**Product**
A six-rotor crop-spraying drone frame, wired and ready for motors.

**Who needs it and why**
- Fruit and terrace growers spray where tractors can't go. They hit branches and repair in the field.
- We sell through dealers, who fit motors, propellers and spray gear and stock spares.
- Volume: 300 a year. Middle price: cost matters, but reliability comes first.

**Must fit**
- 60 mm class motors on four M3 screws, 25 or 30 mm circle, up to 46 N thrust each.
- 22 inch propellers, at least 30 mm between tips.
- Spray payload of 4 kg on M4 screws, with 250 mm of height free below its mounting and 8 A at battery voltage.
- 22.2 V battery supply.

**Performance**
- Hover 20 minutes with full payload and a fifth of the charge left.
- Total thrust at least 1.8 times full take-off weight.
- Hold position by itself; keep control and telemetry links on every heading.

**Size and mass**
- No more than 1,450 mm across and 550 mm high, without propellers.
- Packs into a 750 x 750 mm footprint.
- No more than 9 kg with batteries, without motors, propellers and payload.

**Use and environment**
- Survives landing at 1.5 m/s straight down, or at 1 m/s down with 1 m/s of drift, fully loaded.
- Electronics stay dry in spray mist and drizzle. Outdoor use up to 40 °C.
- Batteries change, and a broken arm is replaced, without tools or soldering.
- Vibration must not upset the flight controls in hover.

**Our shop**
- Light sheet metal and machining.
- No composite lay-up, and no budget for large injection moulds.

---

**What the rotors ask for**

In a regular hexagon, neighbouring rotors stand as far apart as each stands from the centre. A 22 inch propeller is 559 mm, so a radius of 600 leaves 41 between tips. With motor cups of 87 mm the frame is then 1,287 across.

I budget 14 kg at take-off. If a stiffer hull uses up the 9 kg allowance, it becomes 14.8, with 1.8 of motors and propellers and 4 of payload. Full thrust is 6 x 46 = 276 N. At 46 N a motor bends its arm with 46 x 0.289 = 13.3 N m at the coupling, and with 46 x 0.424 = 19.5 N m at the hull. These are modest moments. The harder problem is stiffness, because a laden hover turns the rotors at an estimated 55 to 59 rev/s and the arms must not ring there.

**A closed hull instead of plates**

The usual layout clamps tubes between two flat plates. Two uncut aluminium plates, 352 across and 2 thick, weigh about 1.04 kg, and still need a cover against spray. A closed hull does both jobs. Without lay-up, I press it in two halves from 0.6 mm 5052-H32 and laser-weld them in the plane of the arms. Six stubs grow out of it, 68 x 60 at the root and 46 round at the end.

Each arm is two like halves of the same sheet, so one press tool serves all twelve. The tube is 38 mm. Its second moment is π x 18.7³ x 0.6 = 12,300 mm⁴. As a 289 mm cantilever with a 0.3 kg motor and propeller it rings at about 95 Hz. A 30 mm tube would give 66 Hz, and the give of cup, coupling and hull would pull that down onto hover speed.

Thin stub roots would still squirm sideways. A 0.5 mm bulkhead, the ledge, therefore lies in the seam and forks into each stub. The same weld catches its rim. I estimate sideways modes at 64 to 70 Hz and up-and-down modes at 38 to 53, either side of laden hover. But as the tank empties the rotors slow, by √(9.8 / 13.8) = 0.84 with all 4 kg gone, to 46 to 50 rev/s, and there the up-and-down modes lie. Hull and stub roots must be stiffened until all modes lie at 67 Hz or above, a tenth over laden hover at 14.8 kg, 59 x √(14.8 / 13.8) = 61 rev/s; how much sheet that takes is to be worked out, and it comes off the 1 kg left in the mass allowance and off the flying time. A climb then passes through both kinds, so propellers must be balanced.

The motor plate is 2 mm sheet with both screw circles. Four bent legs stand on the cup's turned-in lower lip and set its height, and its rim is welded in the cup's seam. The cup is open below, so rain runs out, but for a little behind the lip.

**Arms that come off**

Folding arms would pack small, but a broken one must also be exchanged, so each fold would need a release as well. I make the arms removable and skip the fold. With them off, the body measures 695 over the catches at its stubs, swung straight out, and 640 along its skids.

The coupling is a union: a sleeve in the stub, a sleeve in the arm, and a collar on M45 x 1.5, all turned from 6061-T6. A hand gives perhaps 4 N m, which is 4 / (0.2 x 0.045) = 440 N of clamping. Holding 13.3 N m on the flange's edge alone would take 13.3 / 0.0215 = 620 N. So a pilot carries the bending, 39.92 in a bore of 40 and 25 mm deep. Two pins at right angles let the arm in one way up. Five turns free the collar, which stays on the arm. One O-ring seals the pilot and another drags on the collar to stop it shaking loose. Drag alone is too little where a lost arm can bring the aircraft down, so a catch lies behind each collar until a thumb lifts it: a bow of 1 mm stainless strip, hung on two pins in the stub's ring. A collar that works loose meets it after 1.6 of the 7.5 mm it needs to leave its thread, and presses it down on the tube. The arm is slack then, but still on, with 23 mm of its pilot in the bore. The bow's weight and the grip of its legs keep it down; that they do so in flight is to be tested. Once lifted it leans back past upright and stays there, so it must be swung down by hand after an arm is fitted, and looked at before every flight: left up, it leaves the collar to the O-ring's drag. That hazard stays open until a spring shuts the catch by itself; the model has none yet. The two beside the hinge can't be lifted while the lid is fully open.

The three motor leads meet in a plug that is joined by hand before the arm is seated. Slack in the stub and a wave in the arm keep the coupling's force off the contacts. Another socket waits under each motor plate for the dealer.

**Energy and heat**

At 13.8 kg each rotor lifts 22.6 N. Momentum theory asks 139 W for a 22 inch disc. At an assumed 55% overall efficiency the six draw 1,510 W, or 68 A. Two 20 Ah packs in parallel give 32 Ah down to a fifth: 28 minutes, or 25 with the pump taking 8 A. Two 25 Ah packs would add about 1.04 kg and use up the whole 9 kg allowance.

At full thrust a motor takes about 33 A. Each has a 40 A fuse and a 60 A speed controller. Two controllers lie on the aluminium floor and four on the gear rails, and shed their heat through the belly. Each pack goes through a 100 A fuse and an anti-spark plug, which is also the main switch. The six motor feeds and a 10 A payload feed leave one round board of heavy copper.

A metal hull screens radio. Each of the two radios gets two low aerials outside, fore and aft. The lid is 1.25 mm thermoformed polycarbonate, so the satellite receiver sees the sky from under its crown. The flight controller rides on four soft hollow balls at about 28 Hz, half the hover speed.

**Getting at the batteries**

The packs lie side by side on a laminate deck. Their rounded corners reach 129 mm from the centre, and the hatch has a radius of 137. Its rim is turned down, so hands and leads meet a round edge. The lid has one hinge, an over-centre latch and a foam gasket. A routed aluminium ring stiffens its rim. Vent holes under a water-repellent mesh let the barometer follow the outside air.

**Landing**

Two hoops of 16 x 1 tube in 7075-T6 spring the landing. Drilling would weaken them where they bend hardest, so saddles and clamps grip them with wing nuts. At 1.5 m/s the aircraft brings ½ x 14.8 x 1.5² = 16.7 J. I estimate 250 N at each foot, which, with the rotors still carrying the weight, asks for 16.7 / (½ x 4 x 250) = 33 mm of give from hoops and belly together; if they give less, the force rises. The leg reaches 225 mm beyond its clamp, so the tube sees 56 N m over 166 mm³, or 340 MPa, against a yield near 500.

The 0.6 mm belly can't take that at a point. The clamp studs stand in two upright rails, bonded to floor, ledge and a web each, which spread it. Each clamp also has a post with a blind M4 thread for the payload, on 168 x 116. The posts end below the wing nuts, so a plain plate fits, 298 mm above the ground.

The skids are sawn 12 mm tube in investment-cast A356 tees, heat-treated to T6. The leg meets the skid askew, which a casting gives for nothing.

**Making and servicing it**

At 300 a year, laser-cut and bent sheet needs no tools of its own, and tabs and slots spare most jigs. Floor, rails, webs, ledge and struts are bonded as a crate, set into the open belly and welded in under the upper shell. The sleeves follow, bonded in a jig that holds all six true, then the equipment. Power board, main leads and pack stops go in as one soldered harness, so the deck carries no leads and lifts off after four screws. The skids go through the tees before the glue sets, and line them up on a flat table. Each catch is hung once its arm is on.

**Check against the brief**

- Motor fit: met, M3 holes on 25 and 30 circles in a cup with a 71 mm mouth, for motors that carry the propeller more than 28 mm above the plate, clear of the cup's rim. Strength at 46 N: the tube sees 11.2 N m / 649 mm³ = 17 MPa at the end of its sleeve, and some three times that, 51, beside a screw hole, against a yield of 193, or about 90 where welding softens the sheet; met there under steady thrust. Fatigue of the seam is to be worked out; plate, cup, coupling and hull to be load-tested.
- Propeller gap: met, 41 mm.
- Payload: M4 threads and 298 mm of height, met; 10 A fuse and 12 A socket for 8 A, met. The 4 kg hangs on four threads, 10 N each at rest if it is centred.
- 22.2 V supply: met.
- Hover: 25 minutes calculated with the pump running. At 14.8 kg the rotors draw 68 x (14.8 / 13.8)^1.5 = 76 A, which leaves 32 / 84 h = 23 minutes; to be tested.
- Thrust: 276 / (13.8 x 9.81) = 2.0 times weight as modelled, and 1.9 at 14.8 kg; to be confirmed once the stiffer frame is weighed.
- Position holding and radio links: equipped, to be tested.
- Size: 1,287 x 1,126 x 491, met. Packed: 695 x 640, met with the arms off and laid under the belly.
- Mass: specified at 7.85 kg. My sum of 2.65 for the frame, 1.2 for electrics and 4.16 for packs gives 8.0. Met either way as modelled; the stiffer hull, not yet weighed, must fit in the 1 kg left.
- Landing: to be drop-tested. I estimate 151 MPa in the belly against 193. The tee is tighter, about 190 against 205 in the drifting landing, and depends on its heat treatment. These are for 14 kg; at 14.8 the tee may see 190 x 14.8 / 14 = 201. That is too close for an estimate, so the tee needs more metal, such as a narrower hollow in its plug, and the drop test must be done at that mass. Before it I must work out how far hoops and belly give at 250 N a foot, and what the hoops see in the drifting landing.
- Mist, drizzle and 40 °C: to be tested.
- Batteries and arms without tools: met by plugs, straps, latch, catches and collars, if each spare pack comes with its fuse and socket, and the spare arm with its motor fitted. Moving a motor to a bare arm takes a screwdriver or key.
- Vibration: missed, since hover with an emptying tank falls among the up-and-down modes, and laden hover comes within a tenth of the sideways ones; to be tested from full tank to empty once these are moved. Unbalanced propellers are the weak spot, in climb above all.
- Cost: not costed; press tools, castings and bought parts must be priced at 300 a year before release. The aluminium frame is heavy, and I pay for it in battery capacity and flying time.
- Shop: no lay-up and no injection moulds, met. Whether a light sheet metal shop can press hull and arms from H32 sheet isn't shown; a press trial must settle it, or an outside presser be chosen. A softer temper, which may yield at only 90 MPa, would need a thicker belly for the landing.

The model below still has the softer hull. I hold back its release until that, the catches and the tees are put right.

design.py (build123d, millimetres) builds the pieces and their assembly, and ends with product, the parts list, where each made piece names the folder of its shop programs. Its other words: bodies: what moves as one, the first standing still; joins: how the copies of a body hold; joints: a tree, each at 0 in the pose drawn; after: joints that move first; holds_by: the pair that keeps a setting, or hand, or load; stops: copies that meet at the end of a range; cables: drawn only; order: each copy with the way it comes from, and how far; show: about six seconds of the product at work; slack: loose by nature, but captive; in_place: wound, tied or threaded where it sits; carries: the load of its use; yearly: how many are made in a year; spec: the ratings, loads, sizes and flows of such a product; tools: tool points with their payload. Part 1 of 3:

FILE: design.py
"""Six-rotor airframe, wired up to its motor seats. Motors and propellers are not fitted."""

import functools
import math

from build123d import *


# Layout. The heights of hull, lid and equipment are measured from the plane of the arms.
ROTOR_R = 600
ARM_ANGLES = [60 * k for k in range(6)]
AXIS_Z = 372
# Their seams lie in the plane of the arms: laser-welded over plugs that size the sleeves' bores, dressed flush and painted
WALL = 0.6
GLUE_GAP, SLEEVE_GAP, SEAM_GAP = 0.15, 0.25, 0.1
MOUTH_LIP, CUP_LIP, LIP_R = 4.5, 3.5, 1.5  # the rims of hatch and cups are turned in: round to hands and packs, and stiff

# Hull: a sphere above, a round shoulder that is widest at the seam, and a bilge that runs into a flat belly
HULL_R, DOME_R, DOME_TOP = 176, 194, 119
BELLY_Z, FLAT_R = -46, 118  # the flat takes the landing gear, and sheds the speed controllers' heat
DOME_Z = DOME_TOP - DOME_R
SHOULDER_R = (DOME_R ** 2 - HULL_R ** 2 - DOME_Z ** 2) / (2 * (DOME_R - HULL_R))
SHOULDER_X = HULL_R - SHOULDER_R
BILGE_R = ((SHOULDER_X - FLAT_R) ** 2 + BELLY_Z ** 2 - SHOULDER_R ** 2) / (2 * (-BELLY_Z - SHOULDER_R))
BILGE_Z = BELLY_Z + BILGE_R
RIM_Z, RIM_EDGE = 45.5, 2.5
MOUTH_R, MOUTH_FLAT, FLAT_CORNER = 137, 129, 20  # the flat takes the gasket past the hinge
VENT_HOLE, VENT_PITCH, VENT_D = 8, 10, 36  # seven holes under a mesh: the barometer follows the outside air in 0.1 s
STUB_END, STUB_R, STUB_BLEND = 311, 23, 24
STUB_ROWS = [(214, 34, 30), (224, 33.9, 29.9), (234, 33.5, 29.6), (244, 32.6, 29), (254, 31, 28), (264, 28.8, 26.6),
             (274, 26.3, 25), (284, 24, 23.6), (294, STUB_R, STUB_R)]  # distance from the centre, half width, half height

# Lid
LID_WALL, LID_LIP_Z = 1.25, 46.3
LID_RING_Z, LID_RING_T, LID_RING_R, LID_RING_BEVEL = 48.2, 1.5, 148, 41  # aluminium, for a stiff rim
LID_MOUTH_R, LID_MOUTH_FLAT = MOUTH_R + 1, MOUTH_FLAT  # what passes the hull's mouth passes the lid's
GASKET_R, GASKET_FLAT, GASKET_W, GASKET_T = 140, 131.5, 4.5, 4.5  # soft silicone foam (12 kPa at a third), narrow and high to follow the lid's bow
HINGE_Y, HINGE_Z, HINGE_W, KNUCKLE_R, HINGE_PIN_D = -152.2, 47.5, 25, 1.9, 2
LEAF_L, LEAF_T, LEAF_HOLE, LEAF_PITCH = 15, 1.3, 11.7, 12
HINGE_NOTCH_W = HINGE_W + 2
HINGE_SCREWS, HINGE_HOLE = [(side * LEAF_PITCH / 2, HINGE_Y + LEAF_HOLE) for side in (-1, 1)], 2.2
NUT_PLATE = (18, 6, 2)
LID_OPEN = 184  # the dome comes to rest on the two stubs beside the hinge

# Draw latch, in planes that touch the dome: y up the slope, z outward
LATCH_ANGLE, KEEPER_ANGLE, LATCH_T = 55.7, 48.1, 0.8
LATCH_W, LEVER_TAIL, LOOP_W, LOOP_D = 11, -16, 15, 1.6
LEVER_PIVOT, LOOP_PIVOT, HOOK_SEAT = (5.5, 4.2), (-2.5, 2.4), (-6.5, 1.8)
LATCH_RIVETS, KEEPER_SCREWS = [(0, -5), (0, 0)], [(side * LEAF_PITCH / 2, 0) for side in (-1, 1)]
RIVET_D, RIVET_HOLE, LATCH_GRIP = 2, 2.1, 1.5
KEEPER_HOLE = 2.2  # the keeper is screwed through the lid into a nut plate like the hinge's, which spreads the grip on the plastic
KEEPER_PLATE_Z = math.sqrt((DOME_R - LID_WALL) ** 2 - (NUT_PLATE[0] / 2) ** 2) - DOME_R - NUT_PLATE[2]
LEVER_OPEN = 120

# Arm and motor cup
TUBE_R, CUP_R, CUP_END_R, CUP_H, CUP_EDGE, CUP_BLEND, CUP_MOUTH_R = 19, 43.5, 39.5, 58, 3, 5, 35.5
PLATE_R, PLATE_T = CUP_R - WALL - SEAM_GAP, 2
PLATE_Z = -PLATE_T / 2
PLATE_BORE, NOTCH_R, NOTCH_ANGLE = 10, 22.5, 36
PLATE_LEG_R, PLATE_LEG_W = 36.5, 6  # four legs stand on the cup's lower lip, and set the plate's height and level
PLATE_LEG_H = CUP_H / 2 - CUP_LIP + PLATE_Z
PLATE_BEND_R, PLATE_RELIEF = PLATE_T, PLATE_T
PLATE_BEND_AT = PLATE_LEG_R - PLATE_T - PLATE_BEND_R
MOTOR_CIRCLES, MOTOR_HOLE = [(25, 0), (30, 45)], 3.2  # 60 mm class outrunner: 4 x M3 on a 25 or a 30 circle
SPARE_R, SPARE_ANGLES, SPARE_HOLE = 31.5, (58, 90, 122), 2.5
MOTOR_SOCKET_AT = (-18, 22)  # on edge under the plate, where fingers reach it through the cup's open bottom

# Coupling. Its z runs outward from the end of the stub, its x points up.
THREAD_D, THREAD_PITCH = 45, 1.5  # M45 x 1.5
# Thread and pilot are anodised with the rest, and go together with silicone grease on them and on both O-rings
SPIGOT_D = THREAD_D - 0.1  # the male thread is cut small by its play and both coats
SKIRT_D, SKIRT_Z = 2 * (STUB_R - WALL - SLEEVE_GAP), -16
RING_D, RING_Z, SPIGOT_Z = 52, 3, 18
LAND_Z, RELIEF_D, RELIEF_Z = 4.5, 42.6, 7.5  # the relief holds an O-ring 42 x 1.8, whose drag locks the collar
SOCKET_D, SOCKET_Z, SKIRT_BORE, SKIRT_POCKET_D = 40, -7.5, 36, 42
PILOT_D, PILOT_Z, PILOT_BORE, PILOT_SEAT_Z = SOCKET_D - 0.08, -7, 35, 10  # running fit in the socket, with room for the coats
FLANGE_D, FLANGE_Z = 43, 21
SHANK_D, SHANK_Z, SHANK_BORE = 2 * (TUBE_R - WALL - SLEEVE_GAP), 46, 34.3
BOSS_BORE, BOSS_Z = 28.5, 39  # a thick end for the screws
SCREW_LUG_W, POCKET_W = 5.5, 6.4  # the sleeves' thick ends are milled away between the screws
# An arm's leads are plugged together by hand before it is seated. The plug is bonded in foam, which shuts the arm against water;
# the leads on both sides are slack, so the coupling puts no force on the contacts
CARRIER_SEAT_D, CARRIER_T, CARRIER_SQUEEZE = 37.5, 8, 0.5
GROOVE_D, GROOVE_Z, GROOVE_W, O_RING_CORD = 37.6, 12, 2, 1.5  # O-ring 37 x 1.5, squeezed by a fifth
O_RING_MID = (GROOVE_D + SOCKET_D) / 2
KEY_D, KEY_L, KEY_Z, KEY_ANGLES = 3, 4, -2, (90, 180)  # two pins, so that the arm fits one way up
KEY_SLOT_W, KEY_SLOT_Z = 3.1, -1
STUB_SCREW_Z, ARM_SCREW_Z, SLEEVE_SCREW_D, SLEEVE_SCREW_HOLE = -11.5, 42, 2.5, 2.7
SCREW_ANGLES = (0, 90, 180, 270)
COLLAR_D, COLLAR_NOSE_D, COLLAR_Z, COLLAR_TAPER_Z, COLLAR_END = 50, 45, 4, 22, 26
COLLAR_FREE_D, COLLAR_LIP_D, COLLAR_THREAD = 45.6, 38.5, (10.5, 18)
FLUTES, FLUTE_D, FLUTE_DEPTH, FLUTE_Z = 28, 4, 0.8, 8
LEAD_IN = 0.5
COLLAR_RUN, COLLAR_SLIDE, ARM_OUT = SPIGOT_Z - COLLAR_THREAD[0], 13.5, 60  # off its thread; back against the arm's screws; the arm drawn clear
COLLAR_UNDONE = 360 * COLLAR_RUN / THREAD_PITCH
# A catch hangs on two pins in the stub's ring. Its bar lies on the arm behind the collar, which can't leave its thread until the bar is lifted
CATCH_W, CATCH_T, CATCH_REACH, CATCH_TILT = 3, 1, 33.8, 37
CATCH_LIFT, CATCH_OPEN = 70, 96.5  # clear of the collar; swung back, with its bar down on the stub
CATCH_PIN_D, CATCH_PIN_L, CATCH_Z, CATCH_SIDES = 1.5, 6, RING_Z / 2, (90, 270)
ARM_ROOT = STUB_END + FLANGE_Z + GLUE_GAP - ROTOR_R

HOOP_D, HOOP_WALL, HOOP_Y = 16, 1, 58
LEG = [(92, 0, 55, 160), (38, 28, 28, 320)]  # straight, twist, bend angle, bend radius
GEAR_X, STUD_PITCH, STUD_D, STUD_L, STUD_HOLE = 84, 38, 4, 22, 4.5  # two studs straddle the hoop at each seat
CLAMP_W, CLAMP_L, CLAMP_R, CLAMP_FILLET, EAR_Y = 12, 48, 12.5, 3.2, (-3, 2)  # a band with an ear for each wing nut
SADDLE_WEB, SADDLE_GRIP, SADDLE_FOOT, SADDLE_END = 2, 5, 20, 3.5  # saddle and clamp never meet
PAYLOAD_D, PAYLOAD_THREAD, PAYLOAD_DRILL = 4, 6.5, (3.3, 7.8)  # the payload goes on 4 x M4, 168 x 116
POST_W, POST_H = 10, 18  # its four posts end lower than studs and wing nuts, so a plain plate fits
CROWN_Z = BELLY_Z - SADDLE_WEB - HOOP_D / 2
CLAMP_Z, PAYLOAD_Z = CROWN_Z + EAR_Y[0], CROWN_Z - POST_H
GEAR_SEATS = [(sx * GEAR_X, sy * HOOP_Y) for sx in (1, -1) for sy in (-1, 1)]
GEAR_STUDS = [(x, y + side * STUD_PITCH / 2) for x, y in GEAR_SEATS for side in (-1, 1)]
SKID_D, SKID_WALL, SKID_L = 12, 0.8, 640
TEE_D, TEE_L, TEE_BORE, TEE_NECK_D, TEE_SHOULDER, TEE_PLUG_L = 16, 24, SKID_D + 0.3, 15, 15, 18
TEE_PLUG_D, TEE_BOSS_D, TEE_BOSS_X = HOOP_D - 2 * (HOOP_WALL + GLUE_GAP), 6.5, 9
TEE_HOLLOW_D, TEE_HOLLOW_L = 10, 20
SKID_Z = TEE_D / 2

# Inner structure: a crate of tabs and slots, bonded aside and set into the open belly.
SHEET_T, SHEET_BEND_R, FLANGE_L, SLOT_PLAY, RELIEF_W = 1, 1, 6, 0.2, 1.5
BEND = SHEET_T + SHEET_BEND_R
CLINCH_HOLE, CLINCH_AT, CLINCH_FLANGE = 4.2, 5.5, 10.5  # a flange that takes a clinch nut, from the end of its bend
FLOOR_Z, FLOOR_R, FLOOR_HALF = BELLY_Z + WALL + 0.1, 121, 110  # its glue line seals the studs' holes in the belly
FLOOR_TOP = FLOOR_Z + SHEET_T
FLOOR_WINDOW, FLOOR_STRIP, FLOOR_TONGUE = (144, 162), 12, (112, 14)
# The ledge is a full bulkhead in the plane of the arms. It holds the stubs' flanks, and so keeps the arms' sideways modes above hover speed
LEDGE_T, LEDGE_BAY, LEDGE_NOTCH, LEDGE_FORK = 0.5, (180, 160, 25), (72, 120, 8), (202, 52)
LEDGE_Z, LEDGE_TOP = -LEDGE_T / 2, LEDGE_T / 2
# A rail stands over each pair of gear seats, carries their studs, and leads the landing loads into ledge, webs and deck
RAIL_X, RAIL_L, RAIL_FOOT, RAIL_TAB, RAIL_HOLE_Y, RAIL_HOLE = LEDGE_BAY[0] / 2, 170, 12, 32, 12.5, 18
DECK, DECK_T, DECK_WINDOW, DECK_SCREW_Y = (208, 196, 28), 1.5, (64, 44, 10), 62
DECK_TOP = LEDGE_TOP + DECK_T
WEB_IN, WEB_HEEL, WEB_OUT, WEB_HEAD, WEB_RISE = RAIL_X + SHEET_T + GLUE_GAP, 104, 210, (120, 136), 154
WEB_HALF, WEB_FLANGE_IN, WEB_BEND = 25, 180, 97  # the flanges are overbent to lie in the stub's oval
WEB_BEND_Z = STUB_ROWS[0][2] - WALL - GLUE_GAP - BEND
WEB_HOLES = [((110, -22), 24), ((138, -21), 20), ((168, 0), 22), ((195, 0), 22)]
STRUT_R, STRUT_W, STRUT_TOP, STRUT_HEAD = 146, 34, 41, (46, 6)
STEM_W, STEM_HOLE, TOE_Z, TOE_BEND = 14, 8, -36.8, 66
LUG_W, LUG_Z = 11, RIM_Z - WALL - BEND  # the hinge's nut plate lies between the lugs
STRUT_WINDOW, STRUT_PITCH = (24, 13), 18

# Equipment
BOARD_R, BOARD_T, BOARD_PITCH, STANDOFF_H = 58, 2, 74, 10
BOARD_Z = FLOOR_Z + STANDOFF_H
BOARD_TOP = BOARD_Z + BOARD_T
OUTLET_R, INLET_Y, AUX_Y, PAYLOAD_OUTLET = 43, 48, 19, (44, 30)  # the last by radius and angle
OUTLET_PIN_R, OUTLET_HOLE, INLET_HOLE = OUTLET_R + 1.5, 2.7, 5.2
AUTOPILOT_W, AUTOPILOT_H, AUTOPILOT_EAR, STACK_PITCH = 56, 12, 2, 45
DAMPER_D, DAMPER_H, DAMPER_WALL, DAMPER_NECK = 10, 8, 0.5, 4  # four hollow balls tune the flight controller to half the hover speed
AUTOPILOT_Z = BOARD_TOP + DAMPER_H
BOARD_HOLES, STACK_HOLES = ([(sx * pitch / 2, sy * pitch / 2) for sy in (-1, 1) for sx in (-1, 1)] for pitch in (BOARD_PITCH, STACK_PITCH))
ESC, ESC_AT, ESC_Y, ESC_Z = (58, 26, 10), (-4, 95), 54, -29  # two lie on the floor and four on the rails: their heat goes out through the belly
PACK, PACK_GAP = (86, 196, 55), 1
PACK_X = (PACK[0] + PACK_GAP) / 2
# A fence at each end of the packs carries a main plug, and goes in and out with the power board; the deck has no leads
STOP_L, STOP_H, STOP_Y, STOP_END, STOP_R, STOP_FLARE = 136, 8, PACK[1] / 2 + PACK_GAP, 123, 133, (5, 30)
STRAP_W, STRAP_T, STRAP_Y = 20, 1.5, 42
FUSE, FUSE_AT = (50, 18, 14), (-44, 73)  # on the end of its pack, far from the compass
SENSOR, SENSOR_Y = (14, 20, 18), 70
RADIO, RADIO_AT, GROMMET_X, GROMMET_HOLE = (20, 36, 10), (58, -62), 30, 8
MAIN_PLUG_Y, MAIN_FLANGE, MAIN_PITCH = 112, (44, 13, 4), 35
MAIN_PLUG_Z = LEDGE_TOP - MAIN_FLANGE[2]
PANEL_TILT = 8  # switch, payload socket and aerials sit in the bilge, fore and aft of the payload
SWITCH_ANGLE, SWITCH_D, SWITCH_DEPTH, SWITCH_NUT = 270, 7, 12, (10, 2)  # on a bush M7 x 0.75
JACK_ANGLE, BUSH_D, BUSH_DEPTH, BUSH_NUT = 90, 12, 12, (15, 3)  # payload socket and aerials are on bushes M12 x 1
AERIAL_D, AERIAL_H, AERIAL_ANGLE = 19, 11, 73  # the hull screens radio: each link has one aerial ahead and one astern, outside
GPS_D, GPS_H = 50, 14
# Connectors: width, height, socket body, nose, plug length, poles, pitch, pin
MR60 = (22, 9, 16, 6, 18, 3, 7, 3.5)
XT60 = (16, 8, 10, 7, 22, 2, 7.2, 3.5)
QS8 = (27, 13, 14, 12, 26, 2, 13, 8)
MAIN_FLANGE_Z = QS8[4] - MAIN_FLANGE[2]
PHASE_PLUG_Z = PILOT_Z + 3  # the plug lies within the pilot, and the socket stands out for the fingers
PHASE_SOCKET_Z = PHASE_PLUG_Z - MR60[2]

BOTTOM = (Align.CENTER, Align.CENTER, Align.MIN)
TOP = (Align.CENTER, Align.CENTER, Align.MAX)


def polar(radius, angle):
    return radius * math.cos(math.radians(angle)), radius * math.sin(math.radians(angle))


def on_dome(angle):
    """The plane that touches the dome on the latch side, so many degrees from the crown."""
    z, y = polar(1, angle)
    return Plane((0, DOME_R * y, DOME_Z + DOME_R * z), x_dir=(-1, 0, 0), z_dir=(0, y, z)).location


def on_bilge(angle):
    """The plane that touches the bilge just outside the flat belly, with its z pointing outward."""
    return Rot(0, 0, angle) * Pos(FLAT_R, 0, BILGE_Z) * Rot(0, 180 - PANEL_TILT, 0) * Pos(0, 0, BILGE_R)


def radial_seat(radius, z, angle):
    """A place on a round wall about z, with its own z pointing outward."""
    return Rot(0, 0, angle) * Pos(radius, 0, z) * Rot(0, 90, 0)


COUPLING = Plane((STUB_END, 0, 0), x_dir=(0, 0, 1), z_dir=(1, 0, 0)).location
LATCH, KEEPER, SWITCH, JACK = on_dome(LATCH_ANGLE), on_dome(KEEPER_ANGLE), on_bilge(SWITCH_ANGLE), on_bilge(JACK_ANGLE)
AERIALS = [on_bilge(half + side * AERIAL_ANGLE) for half in (0, 180) for side in (-1, 1)]
VENT_HOLES = [(0, 0), *(polar(VENT_PITCH, angle) for angle in ARM_ANGLES)]
HOOK = (LATCH.inverse() * KEEPER * Pos(0, *HOOK_SEAT)).position
STUB_SCREW_SEATS = [COUPLING * radial_seat(STUB_R, STUB_SCREW_Z, a) for a in SCREW_ANGLES]
ARM_SCREW_SEATS = [COUPLING * radial_seat(TUBE_R, ARM_SCREW_Z, a) for a in SCREW_ANGLES]
DECK_SCREWS = [(sx * (RAIL_X + BEND + CLINCH_AT), sy * DECK_SCREW_Y) for sx in (1, -1) for sy in (-1, 1)]
WEB_NUT = Vector(sum(WEB_HEAD) / 2, BEND - SHEET_T / 2 + CLINCH_AT)
STOP_WEBS = (2, 3, 5, 6)  # the webs whose heads carry the pack stops
STOP_SCREWS = [tuple(WEB_NUT.rotate(Axis.Z, ARM_ANGLES[n - 1]))[:2] for n in STOP_WEBS]
STOP_X = (STOP_SCREWS[0][0] + STOP_SCREWS[1][0]) / 2
MAIN_SCREWS = [(side * MAIN_PITCH / 2, half * MAIN_PLUG_Y) for half in (1, -1) for side in (-1, 1)]


def leg_path():
    """Straights and arcs of one leg, from the middle of the crown down; also the skid's place and the leg's heading there."""
    at, heading, toward, runs = Vector(0, 0, 0), Vector(1, 0, 0), Vector(0, 0, -1), []
    for straight, twist, angle, radius in LEG:
        start = at + heading * straight
        toward = toward.rotate(Axis((0, 0, 0), heading), twist)
        normal = Axis((0, 0, 0), heading.cross(toward))
        middle, end = (start + (toward - toward.rotate(normal, a)) * radius for a in (angle / 2, angle))
        runs += [(at, start), (start, middle, end)]
        at, heading, toward = end, heading.rotate(normal, angle), toward.rotate(normal, angle)
    foot = at + heading * ((SKID_Z - AXIS_Z - CROWN_Z - at.Z) / heading.Z)
    return runs + [(at, foot - heading * TEE_SHOULDER)], foot, heading


LEG_RUNS, FOOT, LEG_HEADING = leg_path()
LEG_SPLAY = math.degrees(math.asin(LEG_HEADING.Y))
LEG_LEAN = math.degrees(math.atan2(LEG_HEADING.X, -LEG_HEADING.Z))
TEE_SLEEVE = Rot(90 - LEG_SPLAY, 0, 0)


# ---------------------------------------------------------------- shells

def hull(inset):
    shoulder, heel = Vector(SHOULDER_X, 0), (FLAT_R, BELLY_Z + inset)
    upper, lower = (shoulder + (shoulder - Vector(centre)).normalized() * (SHOULDER_R - inset) for centre in ((0, DOME_Z), (FLAT_R, BILGE_Z)))
    with BuildPart() as part:
        with BuildSketch(Plane.XZ.rotated((0, 0, 30))):
            with BuildLine():
                RadiusArc((0, DOME_TOP - inset), upper, DOME_R - inset)
                RadiusArc(upper, lower, SHOULDER_R - inset)
                RadiusArc(lower, heel, BILGE_R - inset)
                Polyline(heel, (0, BELLY_Z + inset), (0, DOME_TOP - inset))
            make_face()
        revolve(axis=Axis.Z)
    return part.part


def stub(inset, overrun):
    with BuildPart() as part:
        for radius, half_width, half_height in STUB_ROWS:
            with BuildSketch(Plane((radius, 0, 0), x_dir=(0, 0, -1), z_dir=(1, 0, 0))):
                Ellipse(half_height - inset, half_width - inset)
        loft()
        root, *_, tip = part.faces().sort_by(Axis.X)
        extrude(root, amount=STUB_ROWS[0][0] - MOUTH_R)
        extrude(tip, amount=STUB_END - GLUE_GAP + overrun - STUB_ROWS[-1][0])
    return part.part


def flatted(radius, flat):
    """A circle with a flat on the hinge side."""
    with BuildSketch() as outline:
        Circle(radius)
        with Locations((0, -flat)):
            Rectangle(2 * radius, radius, align=(Align.CENTER, Align.MAX), mode=Mode.SUBTRACT)
        fillet(outline.vertices().group_by(Axis.Y)[0], FLAT_CORNER)
    return outline.sketch


@functools.cache
def body_skin(inset=0, overrun=0):
    """Hull and six stubs as one solid, inset from the outside; the stubs run on by overrun. The hatch is sunk in, and its bottom is cut out later."""
    core, branch, mouth = hull(inset), stub(inset, overrun), flatted(MOUTH_R + inset, MOUTH_FLAT + inset)
    with BuildPart() as part:
        add(core)
        with PolarLocations(0, len(ARM_ANGLES)):
            add(branch)
        roots = [e for e in part.edges(Select.NEW).filter_by(GeomType.BSPLINE) if math.hypot(e.center().X, e.center().Y) < HULL_R + 2]
        fillet(roots, STUB_BLEND + inset)
        split(bisect_by=Plane.XY.offset(RIM_Z - inset), keep=Keep.BOTTOM)
        fillet(part.faces().filter_by(Plane.XY).sort_by(Axis.Z)[-1].edges(), RIM_EDGE - inset)
        with BuildSketch(Plane.XY.offset(RIM_Z - inset)):
            add(mouth)
        extrude(amount=WALL - MOUTH_LIP, mode=Mode.SUBTRACT)
        fillet(part.faces().filter_by(Plane.XY).sort_by(Axis.Z)[-1].inner_wires()[0].edges(), LIP_R - inset)
    return part.part


@functools.cache
def body_wall():
    """Both halves as welded, and drilled for the sleeves' screws."""
    outside, inside = body_skin(), body_skin(WALL, 1)
    with BuildPart() as part:
        add(outside)
        add(inside, mode=Mode.SUBTRACT)
        with Locations([Rot(0, 0, a) * seat for a in ARM_ANGLES for seat in STUB_SCREW_SEATS]):
            Cylinder(SLEEVE_SCREW_HOLE / 2, 4 * WALL, mode=Mode.SUBTRACT)
    return part.part


def make_body_shell():
    wall, mouth = body_wall(), flatted(MOUTH_R, MOUTH_FLAT)
    with BuildPart() as part:
        add(wall)
        split(bisect_by=Plane.XY, keep=Keep.TOP)
        with BuildSketch(Plane.XY.offset(RIM_Z)):
            add(mouth)
            with Locations(HINGE_SCREWS):
                Circle(HINGE_HOLE / 2)
        extrude(amount=-MOUTH_LIP - WALL, mode=Mode.SUBTRACT)
        with Locations([LATCH * Pos(at) for at in LATCH_RIVETS]):
            Cylinder(RIVET_HOLE / 2, 4 * WALL, mode=Mode.SUBTRACT)
    return part.part


def make_belly_shell():
    wall = body_wall()
    with BuildPart() as part:
        add(wall)
        split(bisect_by=Plane.XY, keep=Keep.BOTTOM)
        with BuildSketch(Plane.XY.offset(BELLY_Z)):
            with Locations(VENT_HOLES):
                Circle(VENT_HOLE / 2)
            with Locations(GEAR_STUDS):
                Circle(STUD_HOLE / 2)
        extrude(amount=2 * WALL, mode=Mode.SUBTRACT)
        with Locations(SWITCH):
            Cylinder(SWITCH_D / 2 + 0.1, 4 * WALL, mode=Mode.SUBTRACT)
        with Locations(JACK, *AERIALS):
            Cylinder(BUSH_D / 2 + 0.1, 4 * WALL, mode=Mode.SUBTRACT)
    return part.part


def dome(inset, bottom):
    """The cap of the hull's sphere above a height, as a solid."""
    with BuildPart() as part:
        with Locations((0, 0, DOME_Z)):
            Sphere(DOME_R - inset, rotation=(0, 90, 0))
        split(bisect_by=Plane.XY.offset(bottom))
    return part.part


def make_lid():
    """Its lip hangs over the gasket, and is notched for the hinge."""
    outside, inside = dome(0, LID_LIP_Z), dome(LID_WALL, LID_LIP_Z - 1)
    with BuildPart() as part:
        add(outside)
        add(inside, mode=Mode.SUBTRACT)
        with Locations((0, HINGE_Y, LID_RING_Z)):
            Box(HINGE_NOTCH_W, 16, 4, align=TOP, mode=Mode.SUBTRACT)
        with Locations([KEEPER * Pos(at) for at in KEEPER_SCREWS]):
            Cylinder(KEEPER_HOLE / 2, 3 * LID_WALL, mode=Mode.SUBTRACT)
    return part.part


def make_lid_ring():
    """Glued into the lid by its bevel; it carries the hinge, and keeps the rim flat on the gasket."""
    mouth = flatted(LID_MOUTH_R, LID_MOUTH_FLAT)
    with BuildPart() as part:
        Cone(LID_RING_R, LID_RING_R - LID_RING_T * math.tan(math.radians(LID_RING_BEVEL)), LID_RING_T, align=BOTTOM)
        extrude(mouth, amount=LID_RING_T, mode=Mode.SUBTRACT)
        with Locations(HINGE_SCREWS):
            Hole(HINGE_HOLE / 2)
    return part.part


@functools.cache
def arm_skin(inset=0, overrun=0):
    """Barrel cup on the rotor axis with its tube along -x. Its two mouths are sunk in, and their bottoms are cut out later."""
    end_r, half, mouth_r = CUP_END_R - inset, CUP_H / 2 - inset, CUP_MOUTH_R + inset
    sunk = half + WALL - CUP_LIP
    with BuildPart() as part:
        with BuildSketch(Plane.XZ) as section:
            with BuildLine():
                ThreePointArc((end_r, half), (CUP_R - inset, 0), (end_r, -half))
                Polyline((end_r, -half), (mouth_r, -half), (mouth_r, -sunk), (0, -sunk), (0, sunk), (mouth_r, sunk), (mouth_r, half), (end_r, half))
            make_face()
            fillet(section.vertices().group_by(Axis.X)[-1], CUP_EDGE - inset)
            fillet([v for v in section.vertices().group_by(Axis.X)[1] if abs(v.Y) > sunk + WALL], LIP_R - inset)
        revolve(axis=Axis.Z)
        with BuildSketch(Plane.YZ):
            Circle(TUBE_R - inset)
        extrude(amount=ARM_ROOT - overrun)
        fillet(part.edges(Select.NEW).filter_by(GeomType.BSPLINE), CUP_BLEND + inset)
    return part.part


def make_arm():
    """The upper half; turned over, it is the lower one."""
    outside, inside = arm_skin(), arm_skin(WALL, 1)
    with BuildPart() as part:
        add(outside)
        add(inside, mode=Mode.SUBTRACT)
        Cylinder(CUP_MOUTH_R, CUP_H + 2, mode=Mode.SUBTRACT)
        with Locations([Pos(-ROTOR_R, 0, 0) * seat for seat in ARM_SCREW_SEATS]):
            Cylinder(SLEEVE_SCREW_HOLE / 2, 4 * WALL, mode=Mode.SUBTRACT)
        split(bisect_by=Plane.XY, keep=Keep.TOP)
    return part.part


# A leg hangs at each end of the plate's two lobes: its angle, and the side on which the lobe lies
PLATE_LEGS = [(half + side * NOTCH_ANGLE, side) for half in (0, 180) for side in (1, -1)]


def plate_face(legs_to):
    """The flat of the motor plate, with its legs out to that radius."""
    with BuildSketch() as face:
        Circle(PLATE_R)
        with PolarLocations(0, 2):
            Polygon((0, 0), polar(2 * PLATE_R, -NOTCH_ANGLE), polar(2 * PLATE_R, NOTCH_ANGLE), align=None, mode=Mode.SUBTRACT)
        Circle(NOTCH_R)
        fillet([v for v in face.vertices() if abs(v.Y) > 1 and math.hypot(v.X, v.Y) < NOTCH_R + 1], 2)
        root = PLATE_BEND_AT - PLATE_RELIEF
        for angle, side in PLATE_LEGS:
            with Locations(Rot(0, 0, angle) * Pos(root, side * PLATE_LEG_W / 2)):
                Rectangle(PLATE_R, PLATE_LEG_W + 2 * PLATE_RELIEF, align=(Align.MIN, Align.CENTER), mode=Mode.SUBTRACT)
                Rectangle(legs_to - root, PLATE_LEG_W, align=(Align.MIN, Align.CENTER))
        Circle(PLATE_BORE / 2, mode=Mode.SUBTRACT)
        for circle, start in MOTOR_CIRCLES:
            with PolarLocations(circle / 2, 4, start):
                Circle(MOTOR_HOLE / 2, mode=Mode.SUBTRACT)
        with Locations([polar(SPARE_R, side * a) for side in (-1, 1) for a in SPARE_ANGLES]):
            Circle(SPARE_HOLE / 2, mode=Mode.SUBTRACT)
    return face.sketch


def make_motor_plate():
    face, inner = plate_face(PLATE_BEND_AT), PLATE_LEG_R - PLATE_T
    with BuildPart() as part:
        extrude(face, amount=PLATE_T)
        for angle, side in PLATE_LEGS:
            with BuildSketch(Plane.XZ.rotated((0, 0, angle))):
                with BuildLine():
                    RadiusArc((PLATE_BEND_AT, PLATE_T), (PLATE_LEG_R, -PLATE_BEND_R), PLATE_BEND_R + PLATE_T)
                    Polyline((PLATE_LEG_R, -PLATE_BEND_R), (PLATE_LEG_R, -PLATE_LEG_H), (inner, -PLATE_LEG_H), (inner, -PLATE_BEND_R))
                    RadiusArc((PLATE_BEND_AT, 0), (inner, -PLATE_BEND_R), PLATE_BEND_R)
                    Line((PLATE_BEND_AT, 0), (PLATE_BEND_AT, PLATE_T))
                make_face()
            extrude(amount=PLATE_LEG_W, dir=polar(side, angle + 90))
    return part.part


# ---------------------------------------------------------------- coupling

def between_screws(bore):
    """Four pockets that open a sleeve's thick end to that bore, and leave a lug for each screw."""
    radius = (bore - POCKET_W) / 2
    start = math.degrees(math.asin((SCREW_LUG_W + POCKET_W) / 2 / radius))
    with BuildSketch() as pockets:
        with BuildLine(mode=Mode.PRIVATE):
            middle = CenterArc((0, 0), radius, start, 360 / len(SCREW_ANGLES) - 2 * start)
        with PolarLocations(0, len(SCREW_ANGLES)):
            SlotArc(middle, POCKET_W)
    return pockets.sketch


def make_body_sleeve():
    pockets = between_screws(SKIRT_POCKET_D)
    with BuildPart() as part:
        with BuildSketch(Plane.XZ):
            Polygon([(d / 2, z) for d, z in [
                (SKIRT_BORE, SKIRT_Z), (SKIRT_D - 2 * LEAD_IN, SKIRT_Z), (SKIRT_D, SKIRT_Z + LEAD_IN), (SKIRT_D, 0),
                (RING_D - 2 * LEAD_IN, 0), (RING_D, LEAD_IN), (RING_D, RING_Z - LEAD_IN), (RING_D - 2 * LEAD_IN, RING_Z),
                (SPIGOT_D, RING_Z), (SPIGOT_D, LAND_Z), (RELIEF_D, LAND_Z), (RELIEF_D, RELIEF_Z),
                (SPIGOT_D, RELIEF_Z), (SPIGOT_D, SPIGOT_Z - 1), (SPIGOT_D - 2, SPIGOT_Z),
                (SOCKET_D + 2 * LEAD_IN, SPIGOT_Z), (SOCKET_D, SPIGOT_Z - 3 * LEAD_IN), (SOCKET_D, SOCKET_Z), (SKIRT_BORE, SOCKET_Z)]], align=None)
        revolve(axis=Axis.Z)
        with BuildSketch(Plane.XY.offset(SKIRT_Z)):
            add(pockets)
        extrude(amount=SOCKET_Z - SKIRT_Z, mode=Mode.SUBTRACT)
        with Locations([radial_seat(SKIRT_D / 2, STUB_SCREW_Z, a) for a in SCREW_ANGLES]):
            Cylinder(SLEEVE_SCREW_D / 2, 14, mode=Mode.SUBTRACT)
        with Locations([radial_seat(SKIRT_D / 2, KEY_Z, a) for a in KEY_ANGLES]):
            Cylinder(KEY_D / 2 - 0.01, 6, mode=Mode.SUBTRACT)
        with Locations([radial_seat(RING_D / 2, CATCH_Z, a) for a in CATCH_SIDES]):
            Cylinder(CATCH_PIN_D / 2 - 0.01, 10, mode=Mode.SUBTRACT)
    return part.part


def make_arm_sleeve():
    pockets = between_screws(SHANK_BORE)
    with BuildPart() as part:
        with BuildSketch(Plane.XZ):
            Polygon([(d / 2, z) for d, z in [
                (CARRIER_SEAT_D + LEAD_IN, PILOT_Z), (PILOT_D - 2 * LEAD_IN, PILOT_Z), (PILOT_D, PILOT_Z + 2 * LEAD_IN),
                (PILOT_D, GROOVE_Z), (GROOVE_D, GROOVE_Z), (GROOVE_D, GROOVE_Z + GROOVE_W), (PILOT_D, GROOVE_Z + GROOVE_W),
                (PILOT_D, SPIGOT_Z), (FLANGE_D, SPIGOT_Z), (FLANGE_D, FLANGE_Z), (SHANK_D, FLANGE_Z),
                (SHANK_D, SHANK_Z - LEAD_IN), (SHANK_D - 2 * LEAD_IN, SHANK_Z), (BOSS_BORE, SHANK_Z), (BOSS_BORE, BOSS_Z),
                (SHANK_BORE, BOSS_Z), (SHANK_BORE, SPIGOT_Z), (PILOT_BORE, SPIGOT_Z), (PILOT_BORE, PILOT_SEAT_Z),
                (CARRIER_SEAT_D, PILOT_SEAT_Z), (CARRIER_SEAT_D, PILOT_Z + LEAD_IN)]], align=None)
        revolve(axis=Axis.Z)
        with BuildSketch(Plane.XY.offset(BOSS_Z)):
            add(pockets)
        extrude(amount=SHANK_Z - BOSS_Z, mode=Mode.SUBTRACT)
        with Locations([radial_seat(SHANK_D / 2, ARM_SCREW_Z, a) for a in SCREW_ANGLES]):
            Cylinder(SLEEVE_SCREW_D / 2, 10, mode=Mode.SUBTRACT)
        with BuildSketch(*[radial_seat(PILOT_D / 2, PILOT_Z, a) for a in KEY_ANGLES]):
            SlotCenterToCenter(2 * (KEY_SLOT_Z - PILOT_Z), KEY_SLOT_W)
        extrude(amount=-4, mode=Mode.SUBTRACT)
    return part.part


def make_collar():
    with BuildPart() as part:
        with BuildSketch(Plane.XZ):
            Polygon([(d / 2, z) for d, z in [
                (COLLAR_FREE_D + 2 * LEAD_IN, COLLAR_Z), (COLLAR_D - 2 * LEAD_IN, COLLAR_Z), (COLLAR_D, COLLAR_Z + LEAD_IN),
                (COLLAR_D, COLLAR_TAPER_Z), (COLLAR_NOSE_D, COLLAR_END), (COLLAR_LIP_D, COLLAR_END), (COLLAR_LIP_D, FLANGE_Z),
                (COLLAR_FREE_D, FLANGE_Z), (COLLAR_FREE_D, COLLAR_THREAD[1]), (THREAD_D, COLLAR_THREAD[1]),
                (THREAD_D, COLLAR_THREAD[0]), (COLLAR_FREE_D, COLLAR_THREAD[0]), (COLLAR_FREE_D, COLLAR_Z + LEAD_IN)]], align=None)
        revolve(axis=Axis.Z)
        with BuildSketch(Plane.XY.offset(FLUTE_Z)):
            with PolarLocations((COLLAR_D + FLUTE_D) / 2 - FLUTE_DEPTH, FLUTES):
                Circle(FLUTE_D / 2)
        extrude(amount=COLLAR_END - FLUTE_Z, mode=Mode.SUBTRACT)
    return part.part


def make_collar_catch():
    """A bow of bent strip that turns about y, with its bar at +z. Its legs are set a little inward, and grip the ring."""
    with BuildPart() as part:
        with BuildSketch(Plane.YZ) as bow:
            with Locations((0, -CATCH_W / 2)):
                Rectangle(RING_D + 2 * CATCH_T, CATCH_W / 2 + CATCH_REACH + CATCH_T, align=(Align.CENTER, Align.MIN))
                Rectangle(RING_D, CATCH_W / 2 + CATCH_REACH, align=(Align.CENTER, Align.MIN), mode=Mode.SUBTRACT)
            fillet(bow.vertices().group_by(Axis.Y)[-1], 2 * CATCH_T)
            fillet(bow.vertices().group_by(Axis.Y)[-2], CATCH_T)
        extrude(amount=CATCH_W / 2, both=True)
        Cylinder(CATCH_PIN_D / 2 + 0.04, 2 * RING_D, rotation=(90, 0, 0), mode=Mode.SUBTRACT)
    return part.part


def keyed_section(width, height):
    """Outline of a connector: two corners of its +x end are cut off, so it mates one way round. That end is minus."""
    with BuildSketch() as section:
        Rectangle(width, height)
        chamfer(section.vertices().group_by(Axis.X)[-1], height / 4)
        fillet(section.vertices(), height / 7)
    return section.sketch


def make_plug_carrier():
    """Firm closed-cell EVA foam, larger than its seat and tight on the plug. Both are bonded, and it bears on the seat's shoulder."""
    opening = keyed_section(MR60[0] - 2 * CARRIER_SQUEEZE, MR60[1] - 2 * CARRIER_SQUEEZE)
    with BuildPart() as part:
        with BuildSketch():
            Circle(CARRIER_SEAT_D / 2 + CARRIER_SQUEEZE)
            add(opening, mode=Mode.SUBTRACT)
        extrude(amount=CARRIER_T)
    return part.part


# ---------------------------------------------------------------- landing gear

def make_hoop():
    right = LEG_RUNS[1:]
    left = [[Vector(-p.X, p.Y, p.Z) for p in run[::-1]] for run in right[::-1]]
    with BuildPart() as part:
        with BuildLine() as path:
            for run in [*left, (left[-1][-1], right[0][0]), *right]:
                Line(*run) if len(run) == 2 else ThreePointArc(*run)
        with BuildSketch(Plane(left[0][0], z_dir=left[0][1] - left[0][0])):
            Circle(HOOP_D / 2)
            Circle(HOOP_D / 2 - HOOP_WALL, mode=Mode.SUBTRACT)
        sweep(path=path.wire())
    return part.part


def make_gear_saddle():
    """Lies between belly and hoop. The hoop runs along z through the origin, and y is up."""
    top, bottom, half = HOOP_D / 2 + SADDLE_WEB, HOOP_D / 2 - SADDLE_GRIP, CLAMP_L / 2
    with BuildPart() as part:
        with BuildSketch():
            Polygon((half, top), (-half, top), (-half, top - SADDLE_END), (-SADDLE_FOOT / 2, bottom), (SADDLE_FOOT / 2, bottom), (half, top - SADDLE_END), align=None)
            Circle(HOOP_D / 2, mode=Mode.SUBTRACT)
        extrude(amount=CLAMP_W)
        with Locations([(side * STUD_PITCH / 2, 0, CLAMP_W / 2) for side in (-1, 1)]):
            Cylinder(STUD_HOLE / 2, 2 * HOOP_D, rotation=(90, 0, 0), mode=Mode.SUBTRACT)
    return part.part


def make_gear_clamp():
    """Draws the hoop into its saddle, and lies like it. The post's thread is blind, so that no payload screw reaches the hoop."""
    with BuildPart() as part:
        with BuildSketch() as outline:
            Circle(CLAMP_R)
            Rectangle(POST_W, POST_H, align=(Align.CENTER, Align.MAX))
            with Locations((0, EAR_Y[0])):
                Rectangle(CLAMP_L, CLAMP_L, align=(Align.CENTER, Align.MIN))
            fillet([v for v in outline.vertices() if abs(math.hypot(v.X, v.Y) - CLAMP_R) < 0.01], CLAMP_FILLET)
            with Locations((0, EAR_Y[1])):
                Rectangle(CLAMP_L, CLAMP_L, align=(Align.CENTER, Align.MIN), mode=Mode.SUBTRACT)
            Circle(HOOP_D / 2, mode=Mode.SUBTRACT)
            Rectangle(HOOP_D, HOOP_D, align=(Align.CENTER, Align.MIN), mode=Mode.SUBTRACT)
        extrude(amount=CLAMP_W)
        with Locations([(side * STUD_PITCH / 2, 0, CLAMP_W / 2) for side in (-1, 1)]):
            Cylinder(STUD_HOLE / 2, HOOP_D, rotation=(90, 0, 0), mode=Mode.SUBTRACT)
        with Locations(Pos(0, -POST_H, CLAMP_W / 2) * Rot(90, 0, 0)):
            Hole(PAYLOAD_D / 2, PAYLOAD_THREAD)
            Hole(PAYLOAD_DRILL[0] / 2, PAYLOAD_DRILL[1])
    return part.part


def make_skid():
    with BuildPart() as part:
        with BuildSketch(Plane.XZ):
            Circle(SKID_D / 2)
            Circle(SKID_D / 2 - SKID_WALL, mode=Mode.SUBTRACT)
        extrude(amount=SKID_L / 2, both=True)
    return part.part


def tee_casting():
    """Stem along z, on a sleeve that lies askew by the splay of the leg. It is heat treated to T6."""
    with BuildPart() as part:
        with Locations(TEE_SLEEVE):
            Cylinder(TEE_D / 2, TEE_L)
        chamfer(part.edges().filter_by(GeomType.CIRCLE), LEAD_IN)
        Cylinder(TEE_NECK_D / 2, TEE_SHOULDER, rotation=(0, 0, 90), align=BOTTOM)
        Cylinder(TEE_PLUG_D / 2, TEE_SHOULDER + TEE_PLUG_L, align=BOTTOM)
        chamfer(part.faces().sort_by(Axis.Z)[-1].edges(), LEAD_IN)
        Cylinder(TEE_BOSS_D / 2, 2 * TEE_BOSS_X, rotation=(0, 90, 0))
    return part.part


def make_tee():
    casting = tee_casting()
    with BuildPart() as part:
        add(casting)
        with Locations(TEE_SLEEVE):
            Hole(TEE_BORE / 2)
        Cylinder(1.5, 2 * TEE_BOSS_X, rotation=(0, 90, 0), mode=Mode.SUBTRACT)
        with Locations((0, 0, TEE_SHOULDER + TEE_PLUG_L)):
            Hole(TEE_HOLLOW_D / 2, TEE_HOLLOW_L)
    return part.part


# ---------------------------------------------------------------- inner structure

def make_floor():
    """Bonded flat in the belly, where the gear's studs locate it."""
    width, length = FLOOR_WINDOW
    middle, end = BOARD_PITCH - FLOOR_STRIP, (length - BOARD_PITCH - FLOOR_STRIP) / 2
    with BuildPart() as part:
        with BuildSketch():
            Circle(FLOOR_R)
            Rectangle(2 * (RAIL_X + SHEET_T), 2 * FLOOR_HALF, mode=Mode.INTERSECT)
            RectangleRounded(2 * FLOOR_TONGUE[0], FLOOR_TONGUE[1], 2)
            RectangleRounded(width, middle, 8, mode=Mode.SUBTRACT)
            with GridLocations(0, length - end, 1, 2):
                RectangleRounded(width, end, 5, mode=Mode.SUBTRACT)
            with PolarLocations(FLOOR_R, len(ARM_ANGLES)):
                Rectangle(2 * (FLOOR_R - WEB_HEEL) + SLOT_PLAY, SHEET_T + SLOT_PLAY, mode=Mode.SUBTRACT)
        extrude(amount=SHEET_T)
        with Locations(GEAR_STUDS):
            Hole(STUD_D / 2 + 0.1)
        with Locations(BOARD_HOLES):
            Hole(CLINCH_HOLE / 2)
    return part.part


def rail_face(foot_to, tabs_to):
    """The flat of a gear rail, with its foot down to one height and its two tabs up to the other."""
    root, middle = LEDGE_Z - BEND - RELIEF_W, RAIL_L - 2 * (RAIL_TAB + RELIEF_W)
    with BuildSketch() as face:
        with Locations((0, root)):
            Rectangle(RAIL_L, root - foot_to, align=(Align.CENTER, Align.MAX))
            Rectangle(middle, LEDGE_Z - root, align=(Align.CENTER, Align.MIN))
            with GridLocations(RAIL_L - RAIL_TAB, 0, 2, 1):
                Rectangle(RAIL_TAB, tabs_to - root, align=(Align.CENTER, Align.MIN))
        with Locations((0, ESC_Z)), GridLocations(2 * RAIL_HOLE_Y, 0, 2, 1):
            Circle(RAIL_HOLE / 2, mode=Mode.SUBTRACT)
    return face.sketch


def make_gear_rail():
    """Its foot is bent inboard and bonded on the floor, its tabs outboard and bonded under the ledge. A web butts on its middle."""
    foot_z, tab_z = FLOOR_TOP + BEND, LEDGE_Z - BEND
    face = rail_face(foot_z, tab_z)
    with BuildPart() as part:
        extrude(face, amount=SHEET_T)
        foot, tabs = (part.faces().filter_by(Plane.XZ).filter_by_position(Axis.Y, z - 0.1, z + 0.1) for z in (foot_z, tab_z))
        revolve(foot, Axis((0, foot_z, -SHEET_BEND_R), (1, 0, 0)), 90)
        extrude(part.faces().filter_by(Plane.XY).group_by(Axis.Z)[0], amount=RAIL_FOOT)
        revolve(tabs, Axis((0, tab_z, BEND), (1, 0, 0)), 90)
        extrude(part.faces().filter_by(Plane.XY).group_by(Axis.Z)[-1], amount=CLINCH_FLANGE)
        with Locations([(y, foot_z, x - RAIL_X) for x, y in GEAR_STUDS if x > 0]):
            Cylinder(STUD_D / 2, 3 * BEND, rotation=(90, 0, 0), mode=Mode.SUBTRACT)
        with Locations([(y, tab_z, x - RAIL_X) for x, y in DECK_SCREWS if x > 0]):
            Cylinder(CLINCH_HOLE / 2, 3 * BEND, rotation=(90, 0, 0), mode=Mode.SUBTRACT)
    return part.part

def web_face(flanges_to, head_to):
    """The flat of a web, with its two flanges out to one height and its head up to the other."""
    bilge_r, root = BILGE_R - WALL - GLUE_GAP, LEDGE_Z - BEND - RELIEF_W
    heel, toe = (FLAT_R, BILGE_Z - bilge_r), (FLAT_R + math.sqrt(bilge_r ** 2 - (BILGE_Z + WEB_HALF) ** 2), -WEB_HALF)
    inner, outer = WEB_HEAD[0] - RELIEF_W, WEB_HEAD[1] + RELIEF_W
    with BuildSketch() as face:
        with BuildLine():
            RadiusArc(toe, heel, bilge_r)
            Polyline(toe, (WEB_FLANGE_IN, -WEB_HALF), (WEB_FLANGE_IN, -flanges_to), (WEB_OUT, -flanges_to), (WEB_OUT, flanges_to),
                     (WEB_FLANGE_IN, flanges_to), (WEB_FLANGE_IN, WEB_HALF), (WEB_RISE, WEB_HALF), (outer, LEDGE_TOP), (outer, root),
                     (inner, root), (inner, LEDGE_Z), (WEB_IN, LEDGE_Z), (WEB_IN, FLOOR_TOP), (WEB_HEEL, FLOOR_TOP), (WEB_HEEL, heel[1]), heel)
        make_face()
        fillet([v for v in face.vertices() if round(v.X) == WEB_RISE], 4)
        with Locations((WEB_HEAD[0], root)):
            Rectangle(WEB_HEAD[1] - WEB_HEAD[0], head_to - root, align=(Align.MIN, Align.MIN))
        for centre, d in WEB_HOLES:
            with Locations(centre):
                Circle(d / 2, mode=Mode.SUBTRACT)
    return face.sketch


def make_web():
    """Stands in a slot of the floor, carries the ledge on its head, and runs up the bilge into a stub, whose moment its flanges take into the hull."""
    head_z = LEDGE_Z - BEND
    face = web_face(WEB_BEND_Z, head_z)
    with BuildPart() as part:
        extrude(face, amount=SHEET_T)
        for side in (-1, 1):
            root = part.faces().filter_by(Plane.XZ).filter_by_position(Axis.X, WEB_FLANGE_IN, WEB_OUT).sort_by(Axis((0, 0, 0), (0, side, 0)))[-1]
            revolve(root, Axis((0, side * WEB_BEND_Z, -SHEET_BEND_R), (-side, 0, 0)), WEB_BEND)
            extrude(part.faces(Select.LAST).filter_by(GeomType.PLANE).sort_by(Axis.Z)[0], amount=FLANGE_L)
        head = part.faces().filter_by(Plane.XZ).filter_by_position(Axis.X, *WEB_HEAD).sort_by(Axis.Y)[-1]
        revolve(head, Axis((0, head_z, -SHEET_BEND_R), (-1, 0, 0)), 90)
        extrude(part.faces().filter_by(Plane.XY).filter_by_position(Axis.X, *WEB_HEAD).sort_by(Axis.Z)[0], amount=CLINCH_FLANGE)
        with Locations((WEB_NUT.X, head_z, SHEET_T / 2 - WEB_NUT.Y)):
            Cylinder(CLINCH_HOLE / 2, 3 * BEND, rotation=(90, 0, 0), mode=Mode.SUBTRACT)
    return part.part


def strut_face(toe_to, lugs_to):
    """The flat of a strut, with its stem down to one height and its two lugs up to the other."""
    with BuildSketch() as face:
        with Locations((0, STRUT_TOP)):
            Rectangle(STRUT_W, STRUT_TOP - LEDGE_TOP, align=(Align.CENTER, Align.MAX))
            Rectangle(*STRUT_HEAD, align=(Align.CENTER, Align.MAX))
        fillet([v for v in face.vertices() if v.Y < STRUT_TOP - 1], 2.5)
        with Locations((0, toe_to)):
            Rectangle(STEM_W, LEDGE_TOP - toe_to, align=(Align.CENTER, Align.MIN))
        with Locations((0, STRUT_TOP)), GridLocations(STRUT_HEAD[0] - LUG_W, 0, 2, 1):
            Rectangle(LUG_W, lugs_to - STRUT_TOP, align=(Align.CENTER, Align.MIN))
        with Locations((0, (STRUT_TOP + LEDGE_TOP) / 2)), GridLocations(0, STRUT_PITCH, 1, 2):
            RectangleRounded(*STRUT_WINDOW, 2.5, mode=Mode.SUBTRACT)
    return face.sketch


def make_strut():
    """Stands on the ledge between two stubs, with its stem through it. Its toe and lugs are bent inward, and bonded to the bilge and under the rim."""
    face = strut_face(TOE_Z, LUG_Z)
    with BuildPart() as part:
        extrude(face, amount=SHEET_T)
        toe, *_, lugs = part.faces().group_by(Axis.Y)
        revolve(toe, Axis((0, TOE_Z, -SHEET_BEND_R), (1, 0, 0)), TOE_BEND)
        extrude(part.faces().filter_by(GeomType.PLANE).sort_by(Axis.Y)[0], amount=FLANGE_L)
        revolve(lugs, Axis((0, LUG_Z, -SHEET_BEND_R), (-1, 0, 0)), 90)
        extrude(part.faces().filter_by(Plane.XY).filter_by_position(Axis.Y, LUG_Z, RIM_Z).group_by(Axis.Z)[0], amount=FLANGE_L)
    return part.part


def make_ledge():
    """Its rim follows the hull's seam, and forks into each stub; the webs rise through its slots."""
    inset, slot_in = WALL + SEAM_GAP, WEB_HEAD[1] + RELIEF_W - SLOT_PLAY / 2
    with BuildPart() as part:
        with BuildSketch() as outline:
            Circle(HULL_R - inset)
            with PolarLocations(0, len(ARM_ANGLES)):
                Rectangle(WEB_OUT, 2 * (STUB_ROWS[0][1] - inset), align=(Align.MIN, Align.CENTER))
            fillet([v for v in outline.vertices() if math.hypot(v.X, v.Y) < HULL_R], STUB_BLEND + inset)
            with PolarLocations(LEDGE_FORK[0], len(ARM_ANGLES)):
                Circle(LEDGE_FORK[1] / 2, mode=Mode.SUBTRACT)
                Rectangle(LEDGE_FORK[1], LEDGE_FORK[1], align=(Align.MIN, Align.CENTER), mode=Mode.SUBTRACT)
            with PolarLocations(slot_in, len(ARM_ANGLES)):
                Rectangle(WEB_OUT - slot_in, SHEET_T + SLOT_PLAY, align=(Align.MIN, Align.CENTER), mode=Mode.SUBTRACT)
            with PolarLocations(STRUT_R + SHEET_T + SLOT_PLAY / 2, len(ARM_ANGLES), 30):
                Rectangle(STEM_HOLE, STEM_W + SLOT_PLAY, align=(Align.MAX, Align.CENTER), mode=Mode.SUBTRACT)
            RectangleRounded(*LEDGE_BAY, mode=Mode.SUBTRACT)
            RectangleRounded(LEDGE_NOTCH[0], 2 * LEDGE_NOTCH[1], LEDGE_NOTCH[2], mode=Mode.SUBTRACT)
            fillet([v for v in outline.vertices() if (round(2 * abs(v.X)), round(2 * abs(v.Y))) == (LEDGE_NOTCH[0], LEDGE_BAY[1])], LEDGE_NOTCH[2])
        extrude(amount=LEDGE_T)
        with Locations(DECK_SCREWS + STOP_SCREWS):
            Hole(1.7)
    return part.part


def make_deck():
    with BuildPart() as part:
        with BuildSketch():
            RectangleRounded(*DECK)
            with GridLocations(2 * PACK_X, DECK_WINDOW[1] + STRAP_W, 2, 3):
                RectangleRounded(*DECK_WINDOW, mode=Mode.SUBTRACT)
            with GridLocations(2 * (PACK_X + PACK[0] / 2 + STRAP_T), 2 * STRAP_Y, 2, 2):
                SlotOverall(STRAP_W + 4, 3.4, rotation=90, mode=Mode.SUBTRACT)
        extrude(amount=DECK_T)
        with Locations(DECK_SCREWS):
            Hole(1.7)
    return part.part


def stop_face(fence_to):
    """The flat of a pack stop, with its fence in to that y."""
    opening = keyed_section(QS8[0] + SLOT_PLAY, QS8[1] + SLOT_PLAY)
    with BuildSketch() as face:
        Circle(STOP_R)
        with Locations((STOP_X, fence_to)):
            Rectangle(STOP_L, STOP_END - fence_to, align=(Align.CENTER, Align.MIN), mode=Mode.INTERSECT)
        with Locations((0, MAIN_PLUG_Y)):
            add(opening, mode=Mode.SUBTRACT)
        with Locations(STOP_SCREWS[:2] + MAIN_SCREWS[:2]):
            Circle(1.7, mode=Mode.SUBTRACT)
        with Locations((GROMMET_X, MAIN_PLUG_Y)):
            Circle(GROMMET_HOLE / 2, mode=Mode.SUBTRACT)
    return face.sketch


def make_pack_stop():
    """Lies on the ledge across its notch. The fence's edge is flared away from the packs, and leads them in."""
    face, top = stop_face(STOP_Y + BEND), BEND + STOP_H
    with BuildPart() as part:
        extrude(face, amount=SHEET_T)
        revolve(part.faces().sort_by(Axis.Y)[0], Axis((0, STOP_Y + BEND, BEND), (-1, 0, 0)), 90)
        extrude(part.faces().sort_by(Axis.Z)[-1], amount=STOP_H)
        revolve(part.faces().sort_by(Axis.Z)[-1], Axis((0, STOP_Y + BEND, top), (-1, 0, 0)), STOP_FLARE[1])
        extrude(part.faces().filter_by(GeomType.PLANE).sort_by(Axis.Z)[-1], amount=STOP_FLARE[0])
    return part.part


def make_power_board():
    with BuildPart() as part:
        Cylinder(BOARD_R, BOARD_T, align=BOTTOM)
        with Locations(BOARD_HOLES):
            Hole(1.6)
        with Locations(STACK_HOLES):
            Hole(DAMPER_NECK / 2)
        with PolarLocations(OUTLET_PIN_R, len(ARM_ANGLES)), GridLocations(0, XT60[6], 1, 2):
            Hole(OUTLET_HOLE / 2)
        with GridLocations(QS8[6], 2 * INLET_Y, 2, 2):
            Hole(INLET_HOLE / 2)
    return part.part


def make_gasket():
    outer, inner = flatted(GASKET_R + GASKET_W, GASKET_FLAT + GASKET_W), flatted(GASKET_R, GASKET_FLAT)
    with BuildPart() as part:
        with BuildSketch():
            add(outer)
            add(inner, mode=Mode.SUBTRACT)
        extrude(amount=GASKET_T)
    return part.part


def make_nut_plate():
    with BuildPart() as part:
        with BuildSketch():
            SlotOverall(*NUT_PLATE[:2])
        extrude(amount=NUT_PLATE[2])
        with GridLocations(LEAF_PITCH, 0, 2, 1):
            Hole(1)
    return part.part


# ---------------------------------------------------------------- bought hardware

def hinge_leaf(knuckles, underside, face, bore):
    """A leaf about the pin (x); knuckles count from the middle, and the screws are sunk from above (face 1) or below (-1)."""
    pitch = HINGE_W / 5
    with BuildPart() as part:
        with Locations((0, (LEAF_L + KNUCKLE_R + 0.4) / 2, underside)):
            Box(HINGE_W, LEAF_L - KNUCKLE_R - 0.4, LEAF_T, align=BOTTOM)
        with Locations([(k * pitch, 0, 0) for k in knuckles]):
            Cylinder(KNUCKLE_R, pitch - 0.1, rotation=(0, 90, 0))
            with Locations((0, 2, underside)):
                Box(pitch - 0.1, 3, LEAF_T, align=BOTTOM)
        Cylinder(bore / 2, HINGE_W, rotation=(0, 90, 0), mode=Mode.SUBTRACT)
        with Locations(Plane((0, LEAF_HOLE, underside + LEAF_T * (face > 0)), x_dir=(1, 0, 0), z_dir=(0, 0, face))):
            with GridLocations(LEAF_PITCH, 0, 2, 1):
                CounterSinkHole(1.1, 2.24, LEAF_T, 90)
    return part.part


def make_body_leaf():
    return hinge_leaf((-2, 0, 2), RIM_Z - HINGE_Z, 1, HINGE_PIN_D - 0.02)


def make_lid_leaf():
    return hinge_leaf((-1, 1), LID_RING_Z - LEAF_T - HINGE_Z, -1, HINGE_PIN_D + 0.08)


def make_latch_base():
    y, z = LEVER_PIVOT
    with BuildPart() as part:
        with BuildSketch():
            RectangleRounded(LATCH_W, 16, 1.5)
        extrude(amount=LATCH_T)
        with BuildSketch(Plane.YZ):
            with Locations((y, z)):
                Circle(2.2)
                Rectangle(4.4, z, align=(Align.CENTER, Align.MAX))
                Rectangle(2.5, z, align=(Align.MIN, Align.MAX))
        extrude(amount=LATCH_W / 2 - LATCH_T - 0.1, both=True)
        with Locations((0, y, z)):
            Cylinder(1, LATCH_W, rotation=(0, 90, 0))
        with Locations(LATCH_RIVETS):
            Hole(RIVET_HOLE / 2)
    return part.part


def make_latch_lever():
    y, z = LEVER_PIVOT
    top = z + 2.5 + LATCH_T
    with BuildPart() as part:
        with BuildSketch(Plane.YZ):
            Polygon((y, z - 2.2), (y, z + 2.2), (y - 1.5, top), (LEVER_TAIL + 5, top), (LEVER_TAIL, top - 1.5),
                    (LEVER_TAIL, top - 3), (-8, LATCH_T), (y - 3, LATCH_T), align=None)
            with Locations((y, z)):
                Circle(2.2)
        extrude(amount=LATCH_W / 2, both=True)
        with BuildSketch(Plane.YZ):
            Polygon((y + 3, 0), (y + 3, top - LATCH_T), (LEVER_TAIL + 5, top - LATCH_T), (LEVER_TAIL, top - 1.5 - LATCH_T), (LEVER_TAIL, 0), align=None)
        extrude(amount=LATCH_W / 2 - LATCH_T, both=True, mode=Mode.SUBTRACT)
        for at, d in ((LEVER_PIVOT, 2.08), (LOOP_PIVOT, LOOP_D + 0.1)):
            with Locations((0, *at)):
                Cylinder(d / 2, LATCH_W, rotation=(0, 90, 0), mode=Mode.SUBTRACT)
    return part.part
